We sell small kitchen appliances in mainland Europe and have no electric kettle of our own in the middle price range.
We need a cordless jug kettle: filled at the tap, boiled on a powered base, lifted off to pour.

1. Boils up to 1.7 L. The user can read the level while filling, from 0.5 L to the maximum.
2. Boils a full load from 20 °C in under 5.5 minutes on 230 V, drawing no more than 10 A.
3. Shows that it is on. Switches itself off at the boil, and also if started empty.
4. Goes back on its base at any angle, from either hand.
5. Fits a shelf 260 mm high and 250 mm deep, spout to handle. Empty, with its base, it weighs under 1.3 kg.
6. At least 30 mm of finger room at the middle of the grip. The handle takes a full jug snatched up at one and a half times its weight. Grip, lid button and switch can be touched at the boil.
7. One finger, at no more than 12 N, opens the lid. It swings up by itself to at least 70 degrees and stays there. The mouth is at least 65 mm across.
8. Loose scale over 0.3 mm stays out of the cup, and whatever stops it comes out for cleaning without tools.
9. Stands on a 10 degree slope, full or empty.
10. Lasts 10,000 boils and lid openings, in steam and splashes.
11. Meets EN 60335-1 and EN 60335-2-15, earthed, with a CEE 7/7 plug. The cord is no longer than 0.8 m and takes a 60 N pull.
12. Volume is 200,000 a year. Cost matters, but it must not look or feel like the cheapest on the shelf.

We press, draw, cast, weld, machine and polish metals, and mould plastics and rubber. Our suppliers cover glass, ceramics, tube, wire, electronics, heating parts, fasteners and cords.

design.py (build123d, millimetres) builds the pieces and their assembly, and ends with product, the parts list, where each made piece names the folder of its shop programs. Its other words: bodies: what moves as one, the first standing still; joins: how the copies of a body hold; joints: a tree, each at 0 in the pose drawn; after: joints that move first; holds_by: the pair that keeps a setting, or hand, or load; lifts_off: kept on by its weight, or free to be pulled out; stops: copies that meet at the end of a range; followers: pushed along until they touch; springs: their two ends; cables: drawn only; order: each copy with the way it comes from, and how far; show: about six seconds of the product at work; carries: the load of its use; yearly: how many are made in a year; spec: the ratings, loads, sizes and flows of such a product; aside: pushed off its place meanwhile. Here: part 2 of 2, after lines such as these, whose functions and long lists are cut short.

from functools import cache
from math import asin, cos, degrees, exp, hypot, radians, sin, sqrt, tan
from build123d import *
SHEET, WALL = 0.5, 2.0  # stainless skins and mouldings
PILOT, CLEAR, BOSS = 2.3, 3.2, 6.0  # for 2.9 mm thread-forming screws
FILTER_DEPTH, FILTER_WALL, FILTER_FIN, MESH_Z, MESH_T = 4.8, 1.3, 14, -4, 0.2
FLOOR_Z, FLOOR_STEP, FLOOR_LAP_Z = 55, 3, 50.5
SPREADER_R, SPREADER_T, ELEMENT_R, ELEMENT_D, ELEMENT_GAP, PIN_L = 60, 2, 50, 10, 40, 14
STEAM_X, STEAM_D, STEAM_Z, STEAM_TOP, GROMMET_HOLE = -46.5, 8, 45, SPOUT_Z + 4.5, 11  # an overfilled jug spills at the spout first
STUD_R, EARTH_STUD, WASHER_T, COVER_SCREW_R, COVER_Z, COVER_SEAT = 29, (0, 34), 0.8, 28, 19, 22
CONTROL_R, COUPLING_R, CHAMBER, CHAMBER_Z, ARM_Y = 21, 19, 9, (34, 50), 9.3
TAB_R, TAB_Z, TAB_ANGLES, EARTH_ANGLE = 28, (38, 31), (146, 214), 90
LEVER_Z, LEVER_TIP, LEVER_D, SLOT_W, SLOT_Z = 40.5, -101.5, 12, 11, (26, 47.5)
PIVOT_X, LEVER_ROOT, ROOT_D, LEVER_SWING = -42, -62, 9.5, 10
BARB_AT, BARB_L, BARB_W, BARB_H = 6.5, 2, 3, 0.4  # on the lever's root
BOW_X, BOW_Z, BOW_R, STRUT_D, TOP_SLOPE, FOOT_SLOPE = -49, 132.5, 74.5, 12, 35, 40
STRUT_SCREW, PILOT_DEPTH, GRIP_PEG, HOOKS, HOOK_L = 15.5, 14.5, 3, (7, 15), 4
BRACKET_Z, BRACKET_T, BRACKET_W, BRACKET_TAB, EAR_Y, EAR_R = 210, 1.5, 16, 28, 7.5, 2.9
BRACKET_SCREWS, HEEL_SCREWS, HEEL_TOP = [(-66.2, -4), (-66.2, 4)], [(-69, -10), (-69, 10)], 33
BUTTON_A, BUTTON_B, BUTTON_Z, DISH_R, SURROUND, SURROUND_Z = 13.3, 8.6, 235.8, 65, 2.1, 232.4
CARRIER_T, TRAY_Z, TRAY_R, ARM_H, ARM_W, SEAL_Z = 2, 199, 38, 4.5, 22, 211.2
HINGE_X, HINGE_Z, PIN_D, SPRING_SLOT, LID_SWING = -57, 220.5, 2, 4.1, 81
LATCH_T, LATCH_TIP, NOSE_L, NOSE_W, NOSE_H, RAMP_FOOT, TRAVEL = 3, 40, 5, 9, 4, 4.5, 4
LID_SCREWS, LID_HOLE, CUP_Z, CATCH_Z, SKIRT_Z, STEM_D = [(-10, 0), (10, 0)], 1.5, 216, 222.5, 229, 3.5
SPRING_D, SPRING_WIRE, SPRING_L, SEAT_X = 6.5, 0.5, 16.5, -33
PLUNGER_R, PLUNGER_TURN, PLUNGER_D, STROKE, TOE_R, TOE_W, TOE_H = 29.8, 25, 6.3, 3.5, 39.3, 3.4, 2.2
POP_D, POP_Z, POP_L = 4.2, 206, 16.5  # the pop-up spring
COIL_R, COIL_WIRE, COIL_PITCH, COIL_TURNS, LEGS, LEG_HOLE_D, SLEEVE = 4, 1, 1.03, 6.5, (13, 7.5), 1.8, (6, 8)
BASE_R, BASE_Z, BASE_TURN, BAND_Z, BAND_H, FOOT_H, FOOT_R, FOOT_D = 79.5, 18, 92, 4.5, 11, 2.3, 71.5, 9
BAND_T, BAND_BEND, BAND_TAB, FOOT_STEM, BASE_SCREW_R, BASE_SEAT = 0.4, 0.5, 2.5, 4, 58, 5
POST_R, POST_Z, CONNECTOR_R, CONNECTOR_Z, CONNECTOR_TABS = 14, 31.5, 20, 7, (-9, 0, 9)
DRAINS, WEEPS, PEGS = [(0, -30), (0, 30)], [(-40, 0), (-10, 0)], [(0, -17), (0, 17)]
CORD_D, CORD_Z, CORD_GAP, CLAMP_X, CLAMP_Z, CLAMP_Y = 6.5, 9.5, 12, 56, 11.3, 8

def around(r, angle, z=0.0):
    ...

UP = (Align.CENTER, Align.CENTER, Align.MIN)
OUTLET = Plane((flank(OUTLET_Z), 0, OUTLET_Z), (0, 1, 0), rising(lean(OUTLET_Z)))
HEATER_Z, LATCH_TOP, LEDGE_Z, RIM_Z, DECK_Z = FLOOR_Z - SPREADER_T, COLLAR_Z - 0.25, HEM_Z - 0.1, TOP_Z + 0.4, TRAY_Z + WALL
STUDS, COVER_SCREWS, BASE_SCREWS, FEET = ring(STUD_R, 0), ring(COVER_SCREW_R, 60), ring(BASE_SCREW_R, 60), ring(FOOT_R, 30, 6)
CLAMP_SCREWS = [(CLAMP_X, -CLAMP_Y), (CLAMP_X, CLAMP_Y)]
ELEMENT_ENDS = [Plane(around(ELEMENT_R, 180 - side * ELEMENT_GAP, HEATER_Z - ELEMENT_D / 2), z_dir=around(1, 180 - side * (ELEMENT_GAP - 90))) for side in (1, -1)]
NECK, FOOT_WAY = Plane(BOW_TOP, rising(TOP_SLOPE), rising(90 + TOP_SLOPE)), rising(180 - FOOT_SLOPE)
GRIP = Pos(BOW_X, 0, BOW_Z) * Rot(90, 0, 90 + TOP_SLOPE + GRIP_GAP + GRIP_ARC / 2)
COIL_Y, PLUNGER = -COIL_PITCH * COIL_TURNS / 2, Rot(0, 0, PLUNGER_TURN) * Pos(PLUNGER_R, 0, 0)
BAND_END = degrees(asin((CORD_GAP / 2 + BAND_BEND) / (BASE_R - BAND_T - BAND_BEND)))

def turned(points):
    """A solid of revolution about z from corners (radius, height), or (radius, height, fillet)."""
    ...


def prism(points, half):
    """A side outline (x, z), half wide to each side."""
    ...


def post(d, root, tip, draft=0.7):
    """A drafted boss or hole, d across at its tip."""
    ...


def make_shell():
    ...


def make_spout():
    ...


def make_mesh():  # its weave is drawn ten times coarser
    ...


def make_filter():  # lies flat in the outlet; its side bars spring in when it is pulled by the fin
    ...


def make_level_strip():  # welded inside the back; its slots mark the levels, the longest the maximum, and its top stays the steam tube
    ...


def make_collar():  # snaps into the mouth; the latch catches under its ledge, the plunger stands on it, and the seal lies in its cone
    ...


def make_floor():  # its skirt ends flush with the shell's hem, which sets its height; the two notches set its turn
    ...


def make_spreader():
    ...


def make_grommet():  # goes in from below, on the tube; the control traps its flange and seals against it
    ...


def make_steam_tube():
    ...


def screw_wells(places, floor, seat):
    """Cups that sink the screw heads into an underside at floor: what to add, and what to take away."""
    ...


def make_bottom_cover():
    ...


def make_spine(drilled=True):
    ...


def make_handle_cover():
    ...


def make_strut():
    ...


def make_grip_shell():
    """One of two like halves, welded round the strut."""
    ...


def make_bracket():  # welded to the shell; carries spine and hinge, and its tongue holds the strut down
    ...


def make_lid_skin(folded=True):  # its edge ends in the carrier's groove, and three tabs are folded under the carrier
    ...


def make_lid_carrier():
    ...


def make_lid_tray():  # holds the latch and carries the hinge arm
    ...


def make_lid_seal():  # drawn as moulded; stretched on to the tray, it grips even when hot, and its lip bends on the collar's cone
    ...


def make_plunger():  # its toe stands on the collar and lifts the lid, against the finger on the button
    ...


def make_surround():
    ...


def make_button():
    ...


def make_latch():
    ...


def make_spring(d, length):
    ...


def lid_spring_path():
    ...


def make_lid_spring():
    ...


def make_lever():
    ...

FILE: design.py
# ---------------------------------------------------------------- base

def cord_gap(half):
    return prism([(BASE_R - 8, 0), (BASE_R + 5, 0), (BASE_R + 5, BAND_Z + BAND_H), (BASE_R - 8, BAND_Z + BAND_H)], half)

def make_base_top():
    seat, deck, ledge = BASE_R - BAND_T, BASE_Z - WALL, BAND_Z + BAND_H
    with BuildPart() as p:
        add(turned([(POST_R + 0.2, deck), (seat - 1.9, deck, 0.6), (seat - 1.7, BAND_Z), (seat - 0.15, BAND_Z), (seat - 0.03, ledge), (BASE_R - 0.1, ledge),
                    (BASE_R - 0.15, BASE_Z, 1.8), (POST_R + 1.8, BASE_Z), (POST_R + 1.5, BASE_Z + 1.5), (POST_R + 0.2, BASE_Z + 1.5)]))  # the lip keeps spills from the post
        add(cord_gap(CORD_GAP / 2 + 0.1), mode=Mode.SUBTRACT)
        with Locations(*BASE_SCREWS):
            add(post(BOSS, deck, BASE_SEAT + WALL))
            add(post(PILOT - 0.1, BASE_SEAT + WALL, deck, 0.5), mode=Mode.SUBTRACT)
        with Locations(*DRAINS):  # lead spills past the live parts
            add(post(BOSS, deck, BAND_Z))
            add(post(3, BAND_Z, BASE_Z, 0.5), mode=Mode.SUBTRACT)
        with Locations(*PEGS):  # key the connector
            add(post(2.4, deck, deck - 3, 0))
    return p.part


def make_base_bottom():
    spigot = BASE_R - BAND_T - 2.6
    with BuildPart() as p:
        add(turned([(0, FOOT_H), (BASE_R + 0.1, FOOT_H, 1), (BASE_R + 0.2, BAND_Z), (spigot, BAND_Z), (spigot - 0.1, BAND_Z + 2), (spigot - 1.3, BAND_Z + 2), (spigot - 1.4, BAND_Z, 0.5),
                    (17.6, BAND_Z, 0.5), (17.5, CONNECTOR_Z), (16.3, CONNECTOR_Z), (16.2, BAND_Z, 0.5), (0, BAND_Z)]))
        with Locations((BASE_R, 0, BAND_Z)):
            Box(12, CORD_GAP + 4, 3, align=UP, mode=Mode.SUBTRACT)
        cups, bores = screw_wells(BASE_SCREWS, FOOT_H, BASE_SEAT)
        add(cups)
        add(bores, mode=Mode.SUBTRACT)
        with Locations(*FEET):
            add(post(FOOT_STEM, FOOT_H - 1, BAND_Z + 1, 0), mode=Mode.SUBTRACT)
        with Locations(*DRAINS, *WEEPS):
            add(post(3.4, FOOT_H - 1, BAND_Z + 1, 0), mode=Mode.SUBTRACT)
        with Locations((CLAMP_X, 0, BAND_Z)):  # saddle and bosses of the cord clamp
            Box(1.6, 2 * CLAMP_Y, CORD_Z - CORD_D / 2 + 0.5 - BAND_Z, align=UP)
        with Locations(*CLAMP_SCREWS):
            add(post(BOSS, BAND_Z, CLAMP_Z))
            add(post(PILOT - 0.1, CLAMP_Z, FOOT_H + 1, 0.5), mode=Mode.SUBTRACT)
    return p.part


def make_band():
    mid, bend = BASE_R - BAND_T / 2, BAND_BEND + BAND_T / 2
    with BuildPart() as p:
        with BuildSketch(Plane.XY.offset(BAND_Z)):
            with BuildLine():
                hoop = CenterArc((0, 0), mid, 180, 180 - BAND_END)
                hook = JernArc(hoop @ 1, hoop % 1, bend, 90 + BAND_END)
                Line(hook @ 1, hook @ 1 + hook % 1 * BAND_TAB)
                mirror(about=Plane.XZ)
            trace(line_width=BAND_T)
        extrude(amount=BAND_H)
    return p.part


def make_cord_clamp():
    with BuildPart() as p:
        with BuildSketch():
            SlotCenterToCenter(2 * CLAMP_Y, 7, rotation=90)
            with GridLocations(0, 2 * CLAMP_Y, 1, 2):
                Circle(CLEAR / 2, mode=Mode.SUBTRACT)
        extrude(amount=WALL)
        with Locations((0, 0, CORD_Z - 0.5 - CLAMP_Z)):
            Cylinder(CORD_D / 2 + WALL, 7, rotation=(0, 90, 0))
            Cylinder(CORD_D / 2, 8, rotation=(0, 90, 0), mode=Mode.SUBTRACT)
        split(bisect_by=Plane.XY)
    return p.part


def make_foot():  # its barbed stem is pushed through the base
    r, stem = FOOT_D / 2, FOOT_STEM / 2
    return turned([(0, 0), (r - 0.6, 0), (r, 0.6), (r, FOOT_H), (stem, FOOT_H), (stem, BAND_Z), (stem + 0.6, BAND_Z), (stem + 0.6, BAND_Z + 0.5), (stem - 0.5, BAND_Z + 2), (0, BAND_Z + 2)])


# ---------------------------------------------------------------- bought units

def make_element():
    with BuildPart() as p:
        with BuildSketch(Plane.XZ.rotated((0, 0, ELEMENT_GAP - 180))):
            with Locations((ELEMENT_R, HEATER_Z)):
                Rectangle(ELEMENT_D, ELEMENT_D / 2, align=(Align.CENTER, Align.MAX))
            with Locations((ELEMENT_R, HEATER_Z - ELEMENT_D / 2)):
                Circle(ELEMENT_D / 2 - 0.1)
        revolve(axis=Axis.Z, revolution_arc=360 - 2 * ELEMENT_GAP)
        with Locations(*ELEMENT_ENDS):
            Cylinder(3, 4, align=UP)
            Cylinder(1, PIN_L, align=UP)
    return p.part


def make_control():
    """Coupling, two dry-boil discs, steam chamber and the fixed half of the switch."""
    with BuildPart() as p:
        add(turned([(0, 23), (1.25, 23), (1.25, POST_Z + 1.5), (6.5, POST_Z + 1.5), (6.5, 24), (7.2, 24), (7.2, POST_Z + 1.5), (POST_R + 0.3, POST_Z + 1.5), (POST_R + 0.3, 22),
                    (POST_R + 3, COVER_Z + 0.5), (COUPLING_R, COVER_Z + 0.5), (COUPLING_R, 24), (CONTROL_R, 24), (CONTROL_R, HEATER_Z - 1), (0, HEATER_Z - 1)]))
        with BuildSketch(Plane.XY.offset(HEATER_Z - 1)):  # earthed bracket
            Circle(CONTROL_R)
            with PolarLocations(STUD_R - 5, 3):
                SlotCenterToCenter(10, 8)
            with Locations(*STUDS):
                Circle(CLEAR / 2, mode=Mode.SUBTRACT)
        extrude(amount=1)
        with BuildSketch(Plane.XY.offset(COVER_SEAT + WALL)):
            with PolarLocations(COVER_SCREW_R - 4, 3, 60):
                SlotCenterToCenter(8, 7)
            with Locations(*COVER_SCREWS):
                Circle(PILOT / 2, mode=Mode.SUBTRACT)
        extrude(amount=10)
        low, high = CHAMBER_Z
        add(prism([(STEAM_X - 7, low), (-18, low), (-18, high), (STEAM_X - 7, high)], CHAMBER))
        with Locations((STEAM_X, 0, low - 4)):  # outlet nozzle
            Cylinder(STEAM_D / 2, 4, align=UP)
        with Locations((STEAM_X, 0, STEAM_Z)):
            Cylinder(STEAM_D / 2 + 0.1, 6, align=UP, mode=Mode.SUBTRACT)
            Cylinder(STEAM_D / 2 - 1, 40, mode=Mode.SUBTRACT)
        with Locations((PIVOT_X, 0, LEVER_Z)), GridLocations(0, 2 * CHAMBER + 2, 1, 2):
            Cylinder(1.5, 3, rotation=(90, 0, 0))
        for swing, side in ((0, 1), (LEVER_SWING, -1)):  # stops of the trip arm
            with Locations(Pos(PIVOT_X, 0, LEVER_Z) * Rot(0, -swing, 0) * Pos(-9, 0, side * 4)), GridLocations(0, 2 * CHAMBER + 2, 1, 2):
                Box(3, 3, 2)
        for angle, z in [(a, z) for a in TAB_ANGLES for z in TAB_Z] + [(EARTH_ANGLE, TAB_Z[0])]:  # 4.8 mm tabs
            with Locations(Rot(0, 0, angle) * Pos(TAB_R, 0, z)):
                Box(8, 4.8, 0.8, align=(Align.MAX, Align.CENTER, Align.CENTER))
    return p.part


def make_trip_arm():
    with BuildPart() as p:
        with BuildSketch(Plane.XZ):
            SlotCenterToCenter(PIVOT_X - LEVER_ROOT, 6)
        extrude(amount=ARM_Y + 2, both=True)
        Box(PIVOT_X - LEVER_ROOT + 7, 2 * ARM_Y, 7, mode=Mode.SUBTRACT)
        with Locations(((PIVOT_X - LEVER_ROOT) / 2, 0, 0)):
            Cylinder(1.6, 30, rotation=(90, 0, 0), mode=Mode.SUBTRACT)
        with Locations(Pos((LEVER_ROOT - PIVOT_X) / 2 + 1, 0, 0) * Rot(0, -90, 0)):
            Box(6, 2 * ARM_Y + 2, 3, align=UP)
            Cylinder(ROOT_D / 2 + 1.5, 9, align=UP)
            Cylinder(3.5, 9, align=UP, mode=Mode.SUBTRACT)
            with Locations((0, 0, 1)):
                Cylinder(ROOT_D / 2 + 0.02, 9, align=UP, mode=Mode.SUBTRACT)
                Box(20, 1, 9, align=UP, mode=Mode.SUBTRACT)
                Box(20, 3, 1, align=UP, mode=Mode.SUBTRACT)  # relief, so that the halves spring
                with Locations((0, 0, BARB_AT - BARB_L)):
                    Box(BARB_W + 0.2, 2 * ARM_Y, BARB_L + 0.1, align=UP, mode=Mode.SUBTRACT)
    return p.part.moved(Pos((PIVOT_X + LEVER_ROOT) / 2, 0, LEVER_Z))


def make_lamp():
    with BuildPart() as p:
        add(turned([(0, 0), (3.6, 0), (3.5, 9), (2.6, 9), (2.6, 25), (1, 28), (0, 28)]))
        with GridLocations(0, 3, 1, 2):
            Cylinder(0.4, 4)
    return p.part


def make_connector():
    with BuildPart() as p:
        add(turned([(0, CONNECTOR_Z), (CONNECTOR_R, CONNECTOR_Z), (CONNECTOR_R, BASE_Z - WALL), (POST_R, BASE_Z - WALL), (POST_R, POST_Z - 2), (POST_R - 2, POST_Z),
                    (7.25, POST_Z), (7.25, 22), (6.45, 22), (6.45, POST_Z), (1.3, POST_Z), (1.3, 21), (0, 21)]))
        with Locations(*[(*at, BASE_Z - WALL) for at in PEGS]):
            Cylinder(1.3, 7, mode=Mode.SUBTRACT)
        with Locations(*[(TAB_R, y, CORD_Z) for y in CONNECTOR_TABS]):  # 4.8 mm tabs
            Box(12, 4.8, 0.8, align=(Align.MAX, Align.CENTER, Align.CENTER))
    return p.part


def make_cord_guard():
    with BuildPart() as p:
        for back, front, half in ((BASE_R - 6.5, BASE_R - 4, CORD_GAP / 2 + 1.5), (BASE_R - 4, BASE_R - 0.5, CORD_GAP / 2 - BAND_T - 0.05), (BASE_R - 0.5, BASE_R + 1.5, CORD_GAP / 2 - BAND_T - 0.05)):
            add(prism([(back, BAND_Z), (front, BAND_Z), (front, BAND_Z + BAND_H), (back, BAND_Z + BAND_H)], half))
        with Locations(Pos(BASE_R, 0, CORD_Z) * Rot(0, 90, 0)):
            Cone(4.8, 4, 12, align=UP)
            Cylinder(CORD_D / 2, 30, mode=Mode.SUBTRACT)
    return p.part

def make_plug():  # CEE 7/7: 4.8 mm pins, 19 mm apart; earth contacts left off
    with BuildPart() as p:
        add(turned([(0, 0), (4.5, 0), (6, 16), (13, 24), (15, 38), (18.3, 40), (18.3, 58), (0, 58)]))
        with Locations((0, 0, 58)), GridLocations(0, 19, 1, 2):
            Cylinder(2.4, 19, align=UP)
    return p.part

def make_lug():
    with BuildPart() as p:
        Cylinder(3, 0.5, align=UP)
        Box(8, 3, 0.5, align=(Align.MIN, Align.CENTER, Align.MIN))
        Hole(CLEAR / 2)
    return p.part


def make_screw(length):
    return turned([(0, -length), (0.3, -length), (1.45, 2.3 - length), (1.45, 0), (2.75, 0), (2.75, 1.4), (1.8, 2.4), (0, 2.4)])


def make_nut():
    with BuildPart() as p:
        with BuildSketch():
            RegularPolygon(2.75, 6, major_radius=False)
            Circle(1.5, mode=Mode.SUBTRACT)
        extrude(amount=2.4)
    return p.part


def make_washer():
    return turned([(1.55, 0), (3.1, 0), (3.1, WASHER_T), (1.55, WASHER_T)])


def make_pin(d, length, bore=0):
    return turned([(bore / 2, 0), (d / 2, 0), (d / 2, length), (bore / 2, length)])


BASE, FLIP = Rot(0, 0, BASE_TURN), Rot(180, 0, 0)
LEVER = Pos(LEVER_ROOT, 0, LEVER_Z) * Rot(0, -90, 0)
PLUG = Pos(100, 130, 18.3) * Rot(0, 0, -20) * Rot(0, 90, 0)
NUTS = [(*at, HEATER_Z - 1 - WASHER_T) for at in STUDS] + [(*EARTH_STUD, HEATER_Z - 0.5 - WASHER_T)]  # under the washers
LATCH_SEAT = Vector(SEAT_X, 0, DECK_Z + SPRING_D / 2 + 0.1)

if __name__ == "__main__":
    foot, grip, spring, stud, washer, nut = make_foot(), make_grip_shell(), make_spring(SPRING_D, SPRING_L), make_pin(3, 8), make_washer(), make_nut()
    screw, long_screw = make_screw(9.5), make_screw(13)
    assembly = Compound(children=[
        BASE * make_base_bottom(),  # Base bottom-1
        BASE * make_base_top(),  # Base top-1
        BASE * make_band(),  # Trim band-1
        BASE * make_connector(),  # Connector-1
        BASE * make_cord_guard(),  # Cord guard-1
        BASE * Pos(CLAMP_X, 0, CLAMP_Z) * make_cord_clamp(),  # Cord clamp-1
        *[BASE * Pos(*at, CLAMP_Z + WALL) * screw for at in CLAMP_SCREWS],  # Clamp screw
        *[BASE * Pos(*at, BASE_SEAT) * FLIP * screw for at in BASE_SCREWS],  # Base screw
        *[BASE * Pos(*at) * foot for at in FEET],  # Foot
        PLUG * make_plug(),  # Plug-1
        Location() * make_shell(),  # Shell-1
        Location() * make_spout(),  # Spout-1
        Location() * make_bracket(),  # Handle bracket-1
        Location() * make_level_strip(),  # Level strip-1
        Location() * make_floor(),  # Floor-1
        Pos(0, 0, HEATER_Z) * make_spreader(),  # Heat spreader-1
        Location() * make_element(),  # Element-1
        *[Pos(x, y, FLOOR_Z) * FLIP * stud for x, y, _ in NUTS],  # Stud
        *[Pos(*at) * washer for at in NUTS],  # Washer
        *[Pos(*at) * FLIP * nut for at in NUTS],  # Nut
        Pos(*EARTH_STUD, HEATER_Z - 0.5) * make_lug(),  # Earth lug-1
        Pos(STEAM_X, 0, FLOOR_Z) * make_grommet(),  # Grommet-1
        Pos(STEAM_X, 0, STEAM_Z) * make_steam_tube(),  # Steam tube-1
        Location() * make_control(),  # Control-1
        Location() * make_trip_arm(),  # Trip arm-1
        LEVER * make_lever(),  # Lever-1
        LEVER * make_lamp(),  # Lamp-1
        Location() * make_bottom_cover(),  # Bottom cover-1
        *[Pos(*at, COVER_SEAT) * FLIP * screw for at in COVER_SCREWS + HEEL_SCREWS],  # Cover screw
        Location() * make_collar(),  # Collar-1
        OUTLET.location * make_filter(),  # Filter-1
        OUTLET.location * make_mesh(),  # Filter mesh-1
        Location() * make_spine(),  # Spine-1
        *[Pos(*at, BRACKET_Z + BRACKET_T) * long_screw for at in BRACKET_SCREWS],  # Handle screw
        Location() * make_strut(),  # Strut-1
        NECK.location * Pos(STRUT_SCREW, 0, STRUT_D / 2 + BRACKET_T) * make_screw(22),  # Strut screw-1
        *[GRIP * Rot(a, 0, 0) * grip for a in (0, 180)],  # Grip shell
        Location() * make_handle_cover(),  # Handle cover-1
        Location() * make_lid_tray(),  # Lid tray-1
        Location() * make_lid_seal(),  # Lid seal-1
        Location() * make_lid_carrier(),  # Lid carrier-1
        Location() * make_lid_skin(),  # Lid skin-1
        Location() * make_surround(),  # Button surround-1
        *[Pos(*at, TRAY_Z) * FLIP * long_screw for at in LID_SCREWS],  # Lid screw
        Location() * make_button(),  # Button-1
        Location() * make_latch(),  # Latch-1
        Pos(0, 0, CUP_Z) * spring,  # Return spring-1
        Pos(LATCH_SEAT) * Rot(0, 90, 0) * spring,  # Return spring-2
        PLUNGER * make_plunger(),  # Plunger-1
        PLUNGER * Pos(0, 0, POP_Z) * make_spring(POP_D, POP_L),  # Pop-up spring-1
        Pos(HINGE_X, 0, HINGE_Z) * make_lid_spring(),  # Lid spring-1
        Pos(HINGE_X, SLEEVE[1] / 2, HINGE_Z) * Rot(90, 0, 0) * make_pin(*SLEEVE, PIN_D + 0.1),  # Spring sleeve-1
        Pos(HINGE_X, 10, HINGE_Z) * Rot(90, 0, 0) * make_pin(PIN_D, 20),  # Hinge pin-1
    ])


def made(folder, material, finish, **more):
    return {"folder": folder, "material": material, "finish": finish, **more}


def stainless(name):
    return {"bought": name, "material": STEEL, "finish": "stainless steel"}


def copies(name, count):
    return [f"{name}-{k + 1}" for k in range(count)]


def put(names, way, travel):
    return {"put": [names] if isinstance(names, str) else names, "from": list(way), "travel": travel}


def lead(d, colour, *through):
    return {"d": d, "finish": colour + " rubber", "through": [[body, list(at), list(way)] for body, at, way in through]}


def in_base(x, y=0, z=CORD_Z):
    return (BASE * Pos(x, y, z)).position


STEEL, SPRING_STEEL, BRUSHED, BLACK = "stainless steel 304", "stainless spring steel 301", "brushed stainless steel", "#1e1e1f plastic"
CONTROL = "kettle control 230 V 13 A with coupling, steam thermostat switch, two dry-boil thermal cut-outs and thermal fuse"
ABOVE, BELOW, BEHIND, INWARD = (0, 0, 1), (0, 0, -1), (-1, 0, 0), around(-1, BASE_TURN)
POP_SEAT = around(PLUNGER_R, PLUNGER_TURN, POP_Z)
SPRING_TIPS = [Vector(HINGE_X, 0, HINGE_Z) + tip for tip in (lid_spring_path()[0] @ 0, lid_spring_path()[2] @ 1)]

product = {
    "name": "Cordless electric kettle, 1.7 L",
    "yearly": 200000,
    "pieces": {
        "Shell": made("shell", STEEL, BRUSHED), "Spout": made("spout", STEEL, BRUSHED), "Floor": made("floor", STEEL, "stainless steel"),
        "Handle bracket": made("bracket", STEEL, "stainless steel"), "Steam tube": made("steam_tube", STEEL, "stainless steel"),
        "Strut": made("strut", STEEL, BRUSHED), "Lid skin": made("lid_skin", STEEL, BRUSHED, set=True), "Trim band": made("band", STEEL, BRUSHED, flexible=True),
        "Heat spreader": made("spreader", "aluminium 3003-H14", "aluminium"), "Level strip": made("level_strip", STEEL, "stainless steel"),
        "Return spring": made("spring", SPRING_STEEL, "stainless steel"), "Pop-up spring": made("pop_up_spring", SPRING_STEEL, "stainless steel"),
        "Lid spring": made("lid_spring", SPRING_STEEL, "stainless steel", flexible=True),
        "Spine": made("spine", "PP", BLACK), "Handle cover": made("handle_cover", "PP", BLACK), "Grip shell": made("grip_shell", "PP", BLACK),
        "Collar": made("collar", "PP", BLACK), "Filter": made("filter", "PP", BLACK), "Lid tray": made("lid_tray", "PP", BLACK),
        "Lid carrier": made("lid_carrier", "PP", BLACK), "Button surround": made("surround", "PP", BLACK), "Button": made("button", "PP", BLACK),
        "Latch": made("latch", "acetal (POM)", "white plastic"), "Plunger": made("plunger", "acetal (POM)", "white plastic"),  # a hot-water copolymer
        "Lever": made("lever", "PC", "clear"),
        "Bottom cover": made("bottom_cover", "PP V0", BLACK), "Base top": made("base_top", "PP V0", BLACK), "Base bottom": made("base_bottom", "PP V0", BLACK),
        "Cord clamp": made("cord_clamp", "PA6 V0", "white plastic"),
        "Grommet": made("grommet", "silicone", "white rubber"), "Lid seal": made("lid_seal", "silicone", "black rubber"), "Foot": made("foot", "rubber EPDM", "black rubber"),
        "Element": {"bought": "tubular heating element 230 V 2200 W", "material": "aluminium", "finish": "aluminium", "grams": 55},
        "Control": {"bought": CONTROL, "material": "PA6-GF30 V0", "finish": "black plastic", "grams": 60},
        "Trip arm": {"bought": CONTROL, "material": "PA6-GF30 V0", "finish": "black plastic", "grams": 3},
        "Lamp": {"bought": "neon indicator lamp 230 V 0.2 W with resistor, in a silicone sleeve", "material": "silicone", "finish": "clear", "grams": 1},
        "Connector": {"bought": "cordless kettle base connector 250 V 13 A, three poles", "material": "PA6-GF30 V0", "finish": "black plastic", "grams": 18},
        "Cord guard": {"bought": "cord grommet for 6.5 mm cord", "material": "rubber", "finish": "black rubber", "grams": 2},
        "Plug": {"bought": "mains plug CEE 7/7 250 V 16 A, moulded on 3 x 0.75 mm2 cord", "material": "PVC", "finish": "black plastic", "grams": 45},
        "Filter mesh": {"bought": "woven nylon filter mesh, 0.2 mm openings, 45 % open", "material": "PA6", "finish": "white plastic"},
        "Spring sleeve": {"bought": "nylon spacer 6 x 8 for M2", "material": "PA6", "finish": "white plastic"},
        "Earth lug": {"bought": "ring terminal M3, tinned", "material": "brass", "finish": "tin"},
        "Stud": stainless("STUD M3x8"), "Washer": stainless("split lock washer DIN 127 M3"), "Nut": stainless("ISO4032 M3"),
        "Hinge pin": stainless("ISO2338 2x20"), "Strut screw": stainless("TAPPING 2.9x22"),
        **{name: stainless("TAPPING 2.9x9.5") for name in ("Base screw", "Clamp screw", "Cover screw")},
        **{name: stainless("TAPPING 2.9x13") for name in ("Handle screw", "Lid screw")},
    },
    "bodies": {
        "base": ["Base bottom-1"],
        "jug": ["Shell-1", "Spout-1", "Handle bracket-1", "Floor-1", "Heat spreader-1", "Element-1", *copies("Stud", 4), *copies("Washer", 4), *copies("Nut", 4),
                "Earth lug-1", "Grommet-1", "Steam tube-1", "Control-1", "Bottom cover-1", *copies("Cover screw", 5), "Collar-1", "Filter-1", "Filter mesh-1", "Spine-1",
                *copies("Handle screw", 2), "Strut-1", "Strut screw-1", *copies("Grip shell", 2), "Handle cover-1", "Level strip-1", "Lid spring-1", "Spring sleeve-1",
                "Hinge pin-1"],  # the pin floats in ears and lid; the handle cover shuts it in
        "lid": ["Lid tray-1", "Lid seal-1", "Lid carrier-1", "Lid skin-1", "Button surround-1", *copies("Lid screw", 2), *copies("Return spring", 2), "Pop-up spring-1"],
        "button": ["Button-1"], "latch": ["Latch-1"], "plunger": ["Plunger-1"], "lever": ["Trip arm-1", "Lever-1", "Lamp-1"],
    },
    "joins": [
        ["Spout-1", "Shell-1", "weld"], ["Floor-1", "Shell-1", "weld"],  # laser seams
        ["Handle bracket-1", "Shell-1", "weld"],  # six spot welds: two rows, 18 apart, across the tab and its wings
        ["Level strip-1", "Shell-1", "weld"],  # two spot welds, which the spine hides
        ["Heat spreader-1", "Floor-1", "solder"], ["Element-1", "Heat spreader-1", "solder"],  # furnace brazed with Al-Si filler
        ["Grip shell-1", "Grip shell-2", "weld"],  # ultrasonic; the tongues are drawn as melted down
        *[[stud, "Heat spreader-1", "press"] for stud in copies("Stud", 4)],  # clinched, their heads under the floor
        *[[foot, "Base bottom-1", "snap"] for foot in copies("Foot", len(FEET))],
        ["Grommet-1", "Floor-1", "press"], ["Steam tube-1", "Grommet-1", "press"],  # the tube squeezes the grommet by a fifth
        ["Lever-1", "Trip arm-1", "snap"], ["Lamp-1", "Lever-1", "press"], ["Filter-1", "Filter mesh-1", "overmould"],
        ["Lid skin-1", "Lid carrier-1", "stake"], ["Lid seal-1", "Lid tray-1", "press"],
        ["Collar-1", "Shell-1", "snap"], ["Filter-1", "Shell-1", "snap"], ["Handle cover-1", "Handle bracket-1", "snap"], ["Button-1", "Button surround-1", "snap"],
    ],
    "joints": [
        {"name": "jug", "type": "turn-slide", "on": "base", "moves": "jug", "at": [0, 0, BASE_Z], "axis": ABOVE, "range": [0, 40], "lifts_off": True,
         "holds_by": "hand"},  # its weight seats it at any angle, and it lifts right off
        {"name": "lever", "type": "hinge", "on": "jug", "moves": "lever", "at": [PIVOT_X, 0, LEVER_Z], "axis": [0, -1, 0], "range": [0, LEVER_SWING],
         "holds_by": ["Trip arm-1", "Control-1"]},
        {"name": "lid", "type": "hinge", "on": "jug", "moves": "lid", "at": [HINGE_X, 0, HINGE_Z], "axis": [0, -1, 0], "range": [0, LID_SWING],
         "after": {"button": TRAVEL}, "holds_by": ["Latch-1", "Collar-1"]},
        {"name": "button", "type": "slide", "on": "lid", "moves": "button", "at": [0, 0, BUTTON_Z], "axis": BELOW, "range": [0, TRAVEL]},
        {"name": "latch", "type": "slide", "on": "lid", "moves": "latch", "at": [0, 0, LATCH_TOP], "axis": BEHIND, "range": [0, TRAVEL]},
        {"name": "plunger", "type": "slide", "on": "lid", "moves": "plunger", "at": POP_SEAT, "axis": BELOW, "range": [0, STROKE]},
    ],
    "followers": [{"joint": "latch", "between": ["Latch-1", "Button-1"], "toward": -1}, {"joint": "plunger", "between": ["Plunger-1", "Collar-1"], "toward": 1}],
    "stops": [
        *[{"joint": "lever", "at": at, "between": ["Trip arm-1", "Control-1"]} for at in (0, LEVER_SWING)],
        *[{"joint": "button", "at": at, "between": ["Button-1", "Button surround-1"]} for at in (0, TRAVEL)],
        {"joint": "plunger", "at": STROKE, "between": ["Plunger-1", "Lid tray-1"]},
        {"joint": "lid", "at": 0, "between": ["Lid tray-1", "Collar-1"]}, {"joint": "lid", "at": LID_SWING, "between": ["Lid carrier-1", "Handle cover-1"]},
    ],
    "springs": [
        {"copy": "Return spring-1", "from": ["lid", [0, 0, CUP_Z]], "to": ["button", [0, 0, CUP_Z + SPRING_L]]},
        {"copy": "Return spring-2", "from": ["lid", LATCH_SEAT], "to": ["latch", LATCH_SEAT + (SPRING_L, 0, 0)]},
        {"copy": "Pop-up spring-1", "from": ["plunger", POP_SEAT], "to": ["lid", POP_SEAT + (0, 0, POP_L)]},
        {"copy": "Lid spring-1", "from": ["jug", SPRING_TIPS[0]], "to": ["lid", SPRING_TIPS[1]]},
    ],
    "cables": [
        lead(CORD_D, "black", ("base", PLUG.position, around(-1, -20)), ("base", (45, 135, CORD_D / 2), around(-1, 15)),  # 700 mm of PVC cord, drawn short
             ("base", in_base(BASE_R + 12), INWARD), ("base", in_base(BASE_R - 8), INWARD), ("base", in_base(CLAMP_X - 8), INWARD)),
        *[lead(2.2, colour, ("base", in_base(CLAMP_X - 8, y / 6), INWARD), ("base", in_base(TAB_R, y), INWARD))
          for colour, y in zip(("brown", "green", "blue"), CONNECTOR_TABS)],
        # the jug's leads are silicone covered and end in push-on lugs
        *[lead(2.4, colour, ("jug", around(TAB_R, a, TAB_Z[0]), around(1, a)), ("jug", end.from_local_coords((0, 0, PIN_L)), ABOVE))
          for colour, a, end in zip(("brown", "blue"), TAB_ANGLES, ELEMENT_ENDS)],
        *[lead(1.2, "white", ("jug", around(TAB_R, a, TAB_Z[1]), around(1, a)), ("jug", (LEVER_ROOT + 6, side * 6, TAB_Z[1]), (-0.5, -side, 0.5)),
               ("lever", (LEVER_ROOT + 2, side * 1.5, LEVER_Z), BEHIND)) for a, side in zip(TAB_ANGLES, (1, -1))],
        lead(2.4, "green", ("jug", around(TAB_R, EARTH_ANGLE, TAB_Z[0]), around(1, EARTH_ANGLE)), ("jug", (EARTH_STUD[0] + 7.5, EARTH_STUD[1], HEATER_Z - 0.5), ABOVE)),
    ],
    "order": [
        {"put": ["Base bottom-1"]}, put(["Connector-1", "Cord guard-1", "Cord clamp-1"], ABOVE, 40), put(copies("Clamp screw", 2), ABOVE, 20),
        put("Trim band-1", ABOVE, 30), put("Base top-1", ABOVE, 40), put(copies("Base screw", 3) + copies("Foot", len(FEET)), BELOW, 20),
        put("Plug-1", ABOVE, 50),  # comes moulded on the cord, which is laid in before its clamp
        {"group": "heater", "steps": [{"put": ["Heat spreader-1"]}, put(copies("Stud", 4), ABOVE, 15), put("Element-1", BELOW, 20), put("Floor-1", ABOVE, 20)]},
        {"group": "tube", "steps": [{"put": ["Steam tube-1"]}, put("Grommet-1", BELOW, 20)]},
        {"group": "filter", "steps": [{"put": ["Filter mesh-1"]}, put("Filter-1", OUTLET.z_dir, 20)]},
        {"group": "grip", "steps": [{"put": ["Strut-1"]}, put("Grip shell-1", (0, -1, 0), 30), put("Grip shell-2", (0, 1, 0), 30)]},
        {"group": "handle", "steps": [{"put": ["Spine-1"]}, put("@grip", FOOT_WAY, 50)]},
        {"group": "lever", "steps": [{"put": ["Lever-1"]}, put("Lamp-1", (1, 0, 0), 35)]},
        {"group": "dome", "steps": [{"put": ["Lid carrier-1"]}, put("Lid skin-1", ABOVE, 30)]},
        {"group": "lid", "steps": [
            {"put": ["Lid tray-1"]}, put("Lid seal-1", BELOW, 20), {"put": ["Latch-1"], "path": [[-6.5, 0, 0], [0, 0, 40]]}, put("Return spring-2", ABOVE, 40),
            {"put": ["Plunger-1"], "path": [list(around(-5.5, PLUNGER_TURN)), [0, 0, 40]]}, put("Pop-up spring-1", ABOVE, 25), put("@dome", ABOVE, 40),
            put("Button surround-1", ABOVE, 40), put(copies("Lid screw", 2), BELOW, 15)]},
        {"group": "coil", "steps": [{"put": ["Lid spring-1"]}, put("Spring sleeve-1", (0, 1, 0), 15)]},
        {"group": "vessel", "steps": [
            {"put": ["Shell-1"]}, put("Spout-1", (1, 0, 0), 50), put("Handle bracket-1", BEHIND, 30), {"put": ["Level strip-1"], "path": [[20, 0, 0], [0, 0, -190]]},
            put("@heater", BELOW, 50), put("Collar-1", ABOVE, 20), put("@tube", BELOW, 190),
            {"put": ["@filter"], "path": [list(OUTLET.z_dir * -45), [0, 0, 70]]},
            put(["Control-1", "Trip arm-1"], BELOW, 40), put("Earth lug-1", BELOW, 40), put(copies("Washer", 4), BELOW, 40), put(copies("Nut", 4), BELOW, 40),
            {"put": ["@handle"], "path": [[-4.3, 0, -10.5], [-60, 0, 0]]}, put(copies("Handle screw", 2), ABOVE, 20), put("Strut screw-1", NECK.z_dir, 30),
            put("@lever", BEHIND, 40), put("Bottom cover-1", BELOW, 20), put(copies("Cover screw", 5), BELOW, 20), put("@coil", ABOVE, 25)]},
        {"group": "jug", "steps": [
            {"put": ["@lid"]}, {**put("@vessel", BELOW, 60), "aside": {"Latch-1": [-TRAVEL, 0, 0]}},  # the lid goes on with its latch held back
            put("Hinge pin-1", (0, -1, 0), 40), put("Handle cover-1", NECK.z_dir, 40), put("Return spring-1", ABOVE, 25), put("Button-1", ABOVE, 30)]},
        put("@jug", ABOVE, 40),
    ],
    "show": [
        {"move": {"button": TRAVEL}, "seconds": 0.5}, {"move": {"lid": LID_SWING}, "seconds": 1},
        {"move": {"lid": 0}, "seconds": 1}, {"move": {"button": 0}, "seconds": 0.3},
        {"move": {"lever": LEVER_SWING}, "seconds": 0.5}, {"light": True, "seconds": 1.2},
        {"light": False, "move": {"lever": 0}, "seconds": 0.3}, {"move": {"jug.slide": 40}, "seconds": 0.8}, {"move": {"jug.slide": 0}, "seconds": 0.8},
    ],
    "carries": [{"on": ["Floor-1"], "newtons": 17}],
    "spec": {
        "volts": 230, "watts": 2200, "size": [None, None, 236], "grams": 1100, "hot": {"Element-1": 180},
        "work": [{"drive": "button", "by": "finger", "out": "latch", "travel": TRAVEL, "newtons": 1}],
        "loads": [{"on": "Grip shell-1", "newtons": 40, "way": ABOVE}, {"joint": "lever", "newtons": 30}, {"joint": "button", "newtons": 50}],
        "flows": [{"of": "water", "bar": 0, "in": [0, 0, TRAY_Z - 6], "out": OUTLET.from_local_coords((8, 0, MESH_Z - 4))},  # on through the mesh and the open spout
                  {"of": "steam", "bar": 0, "in": [STEAM_X, 0, STEAM_TOP - 8], "out": [STEAM_X, 0, COVER_Z + 4], "bore": 5}],
    },
}
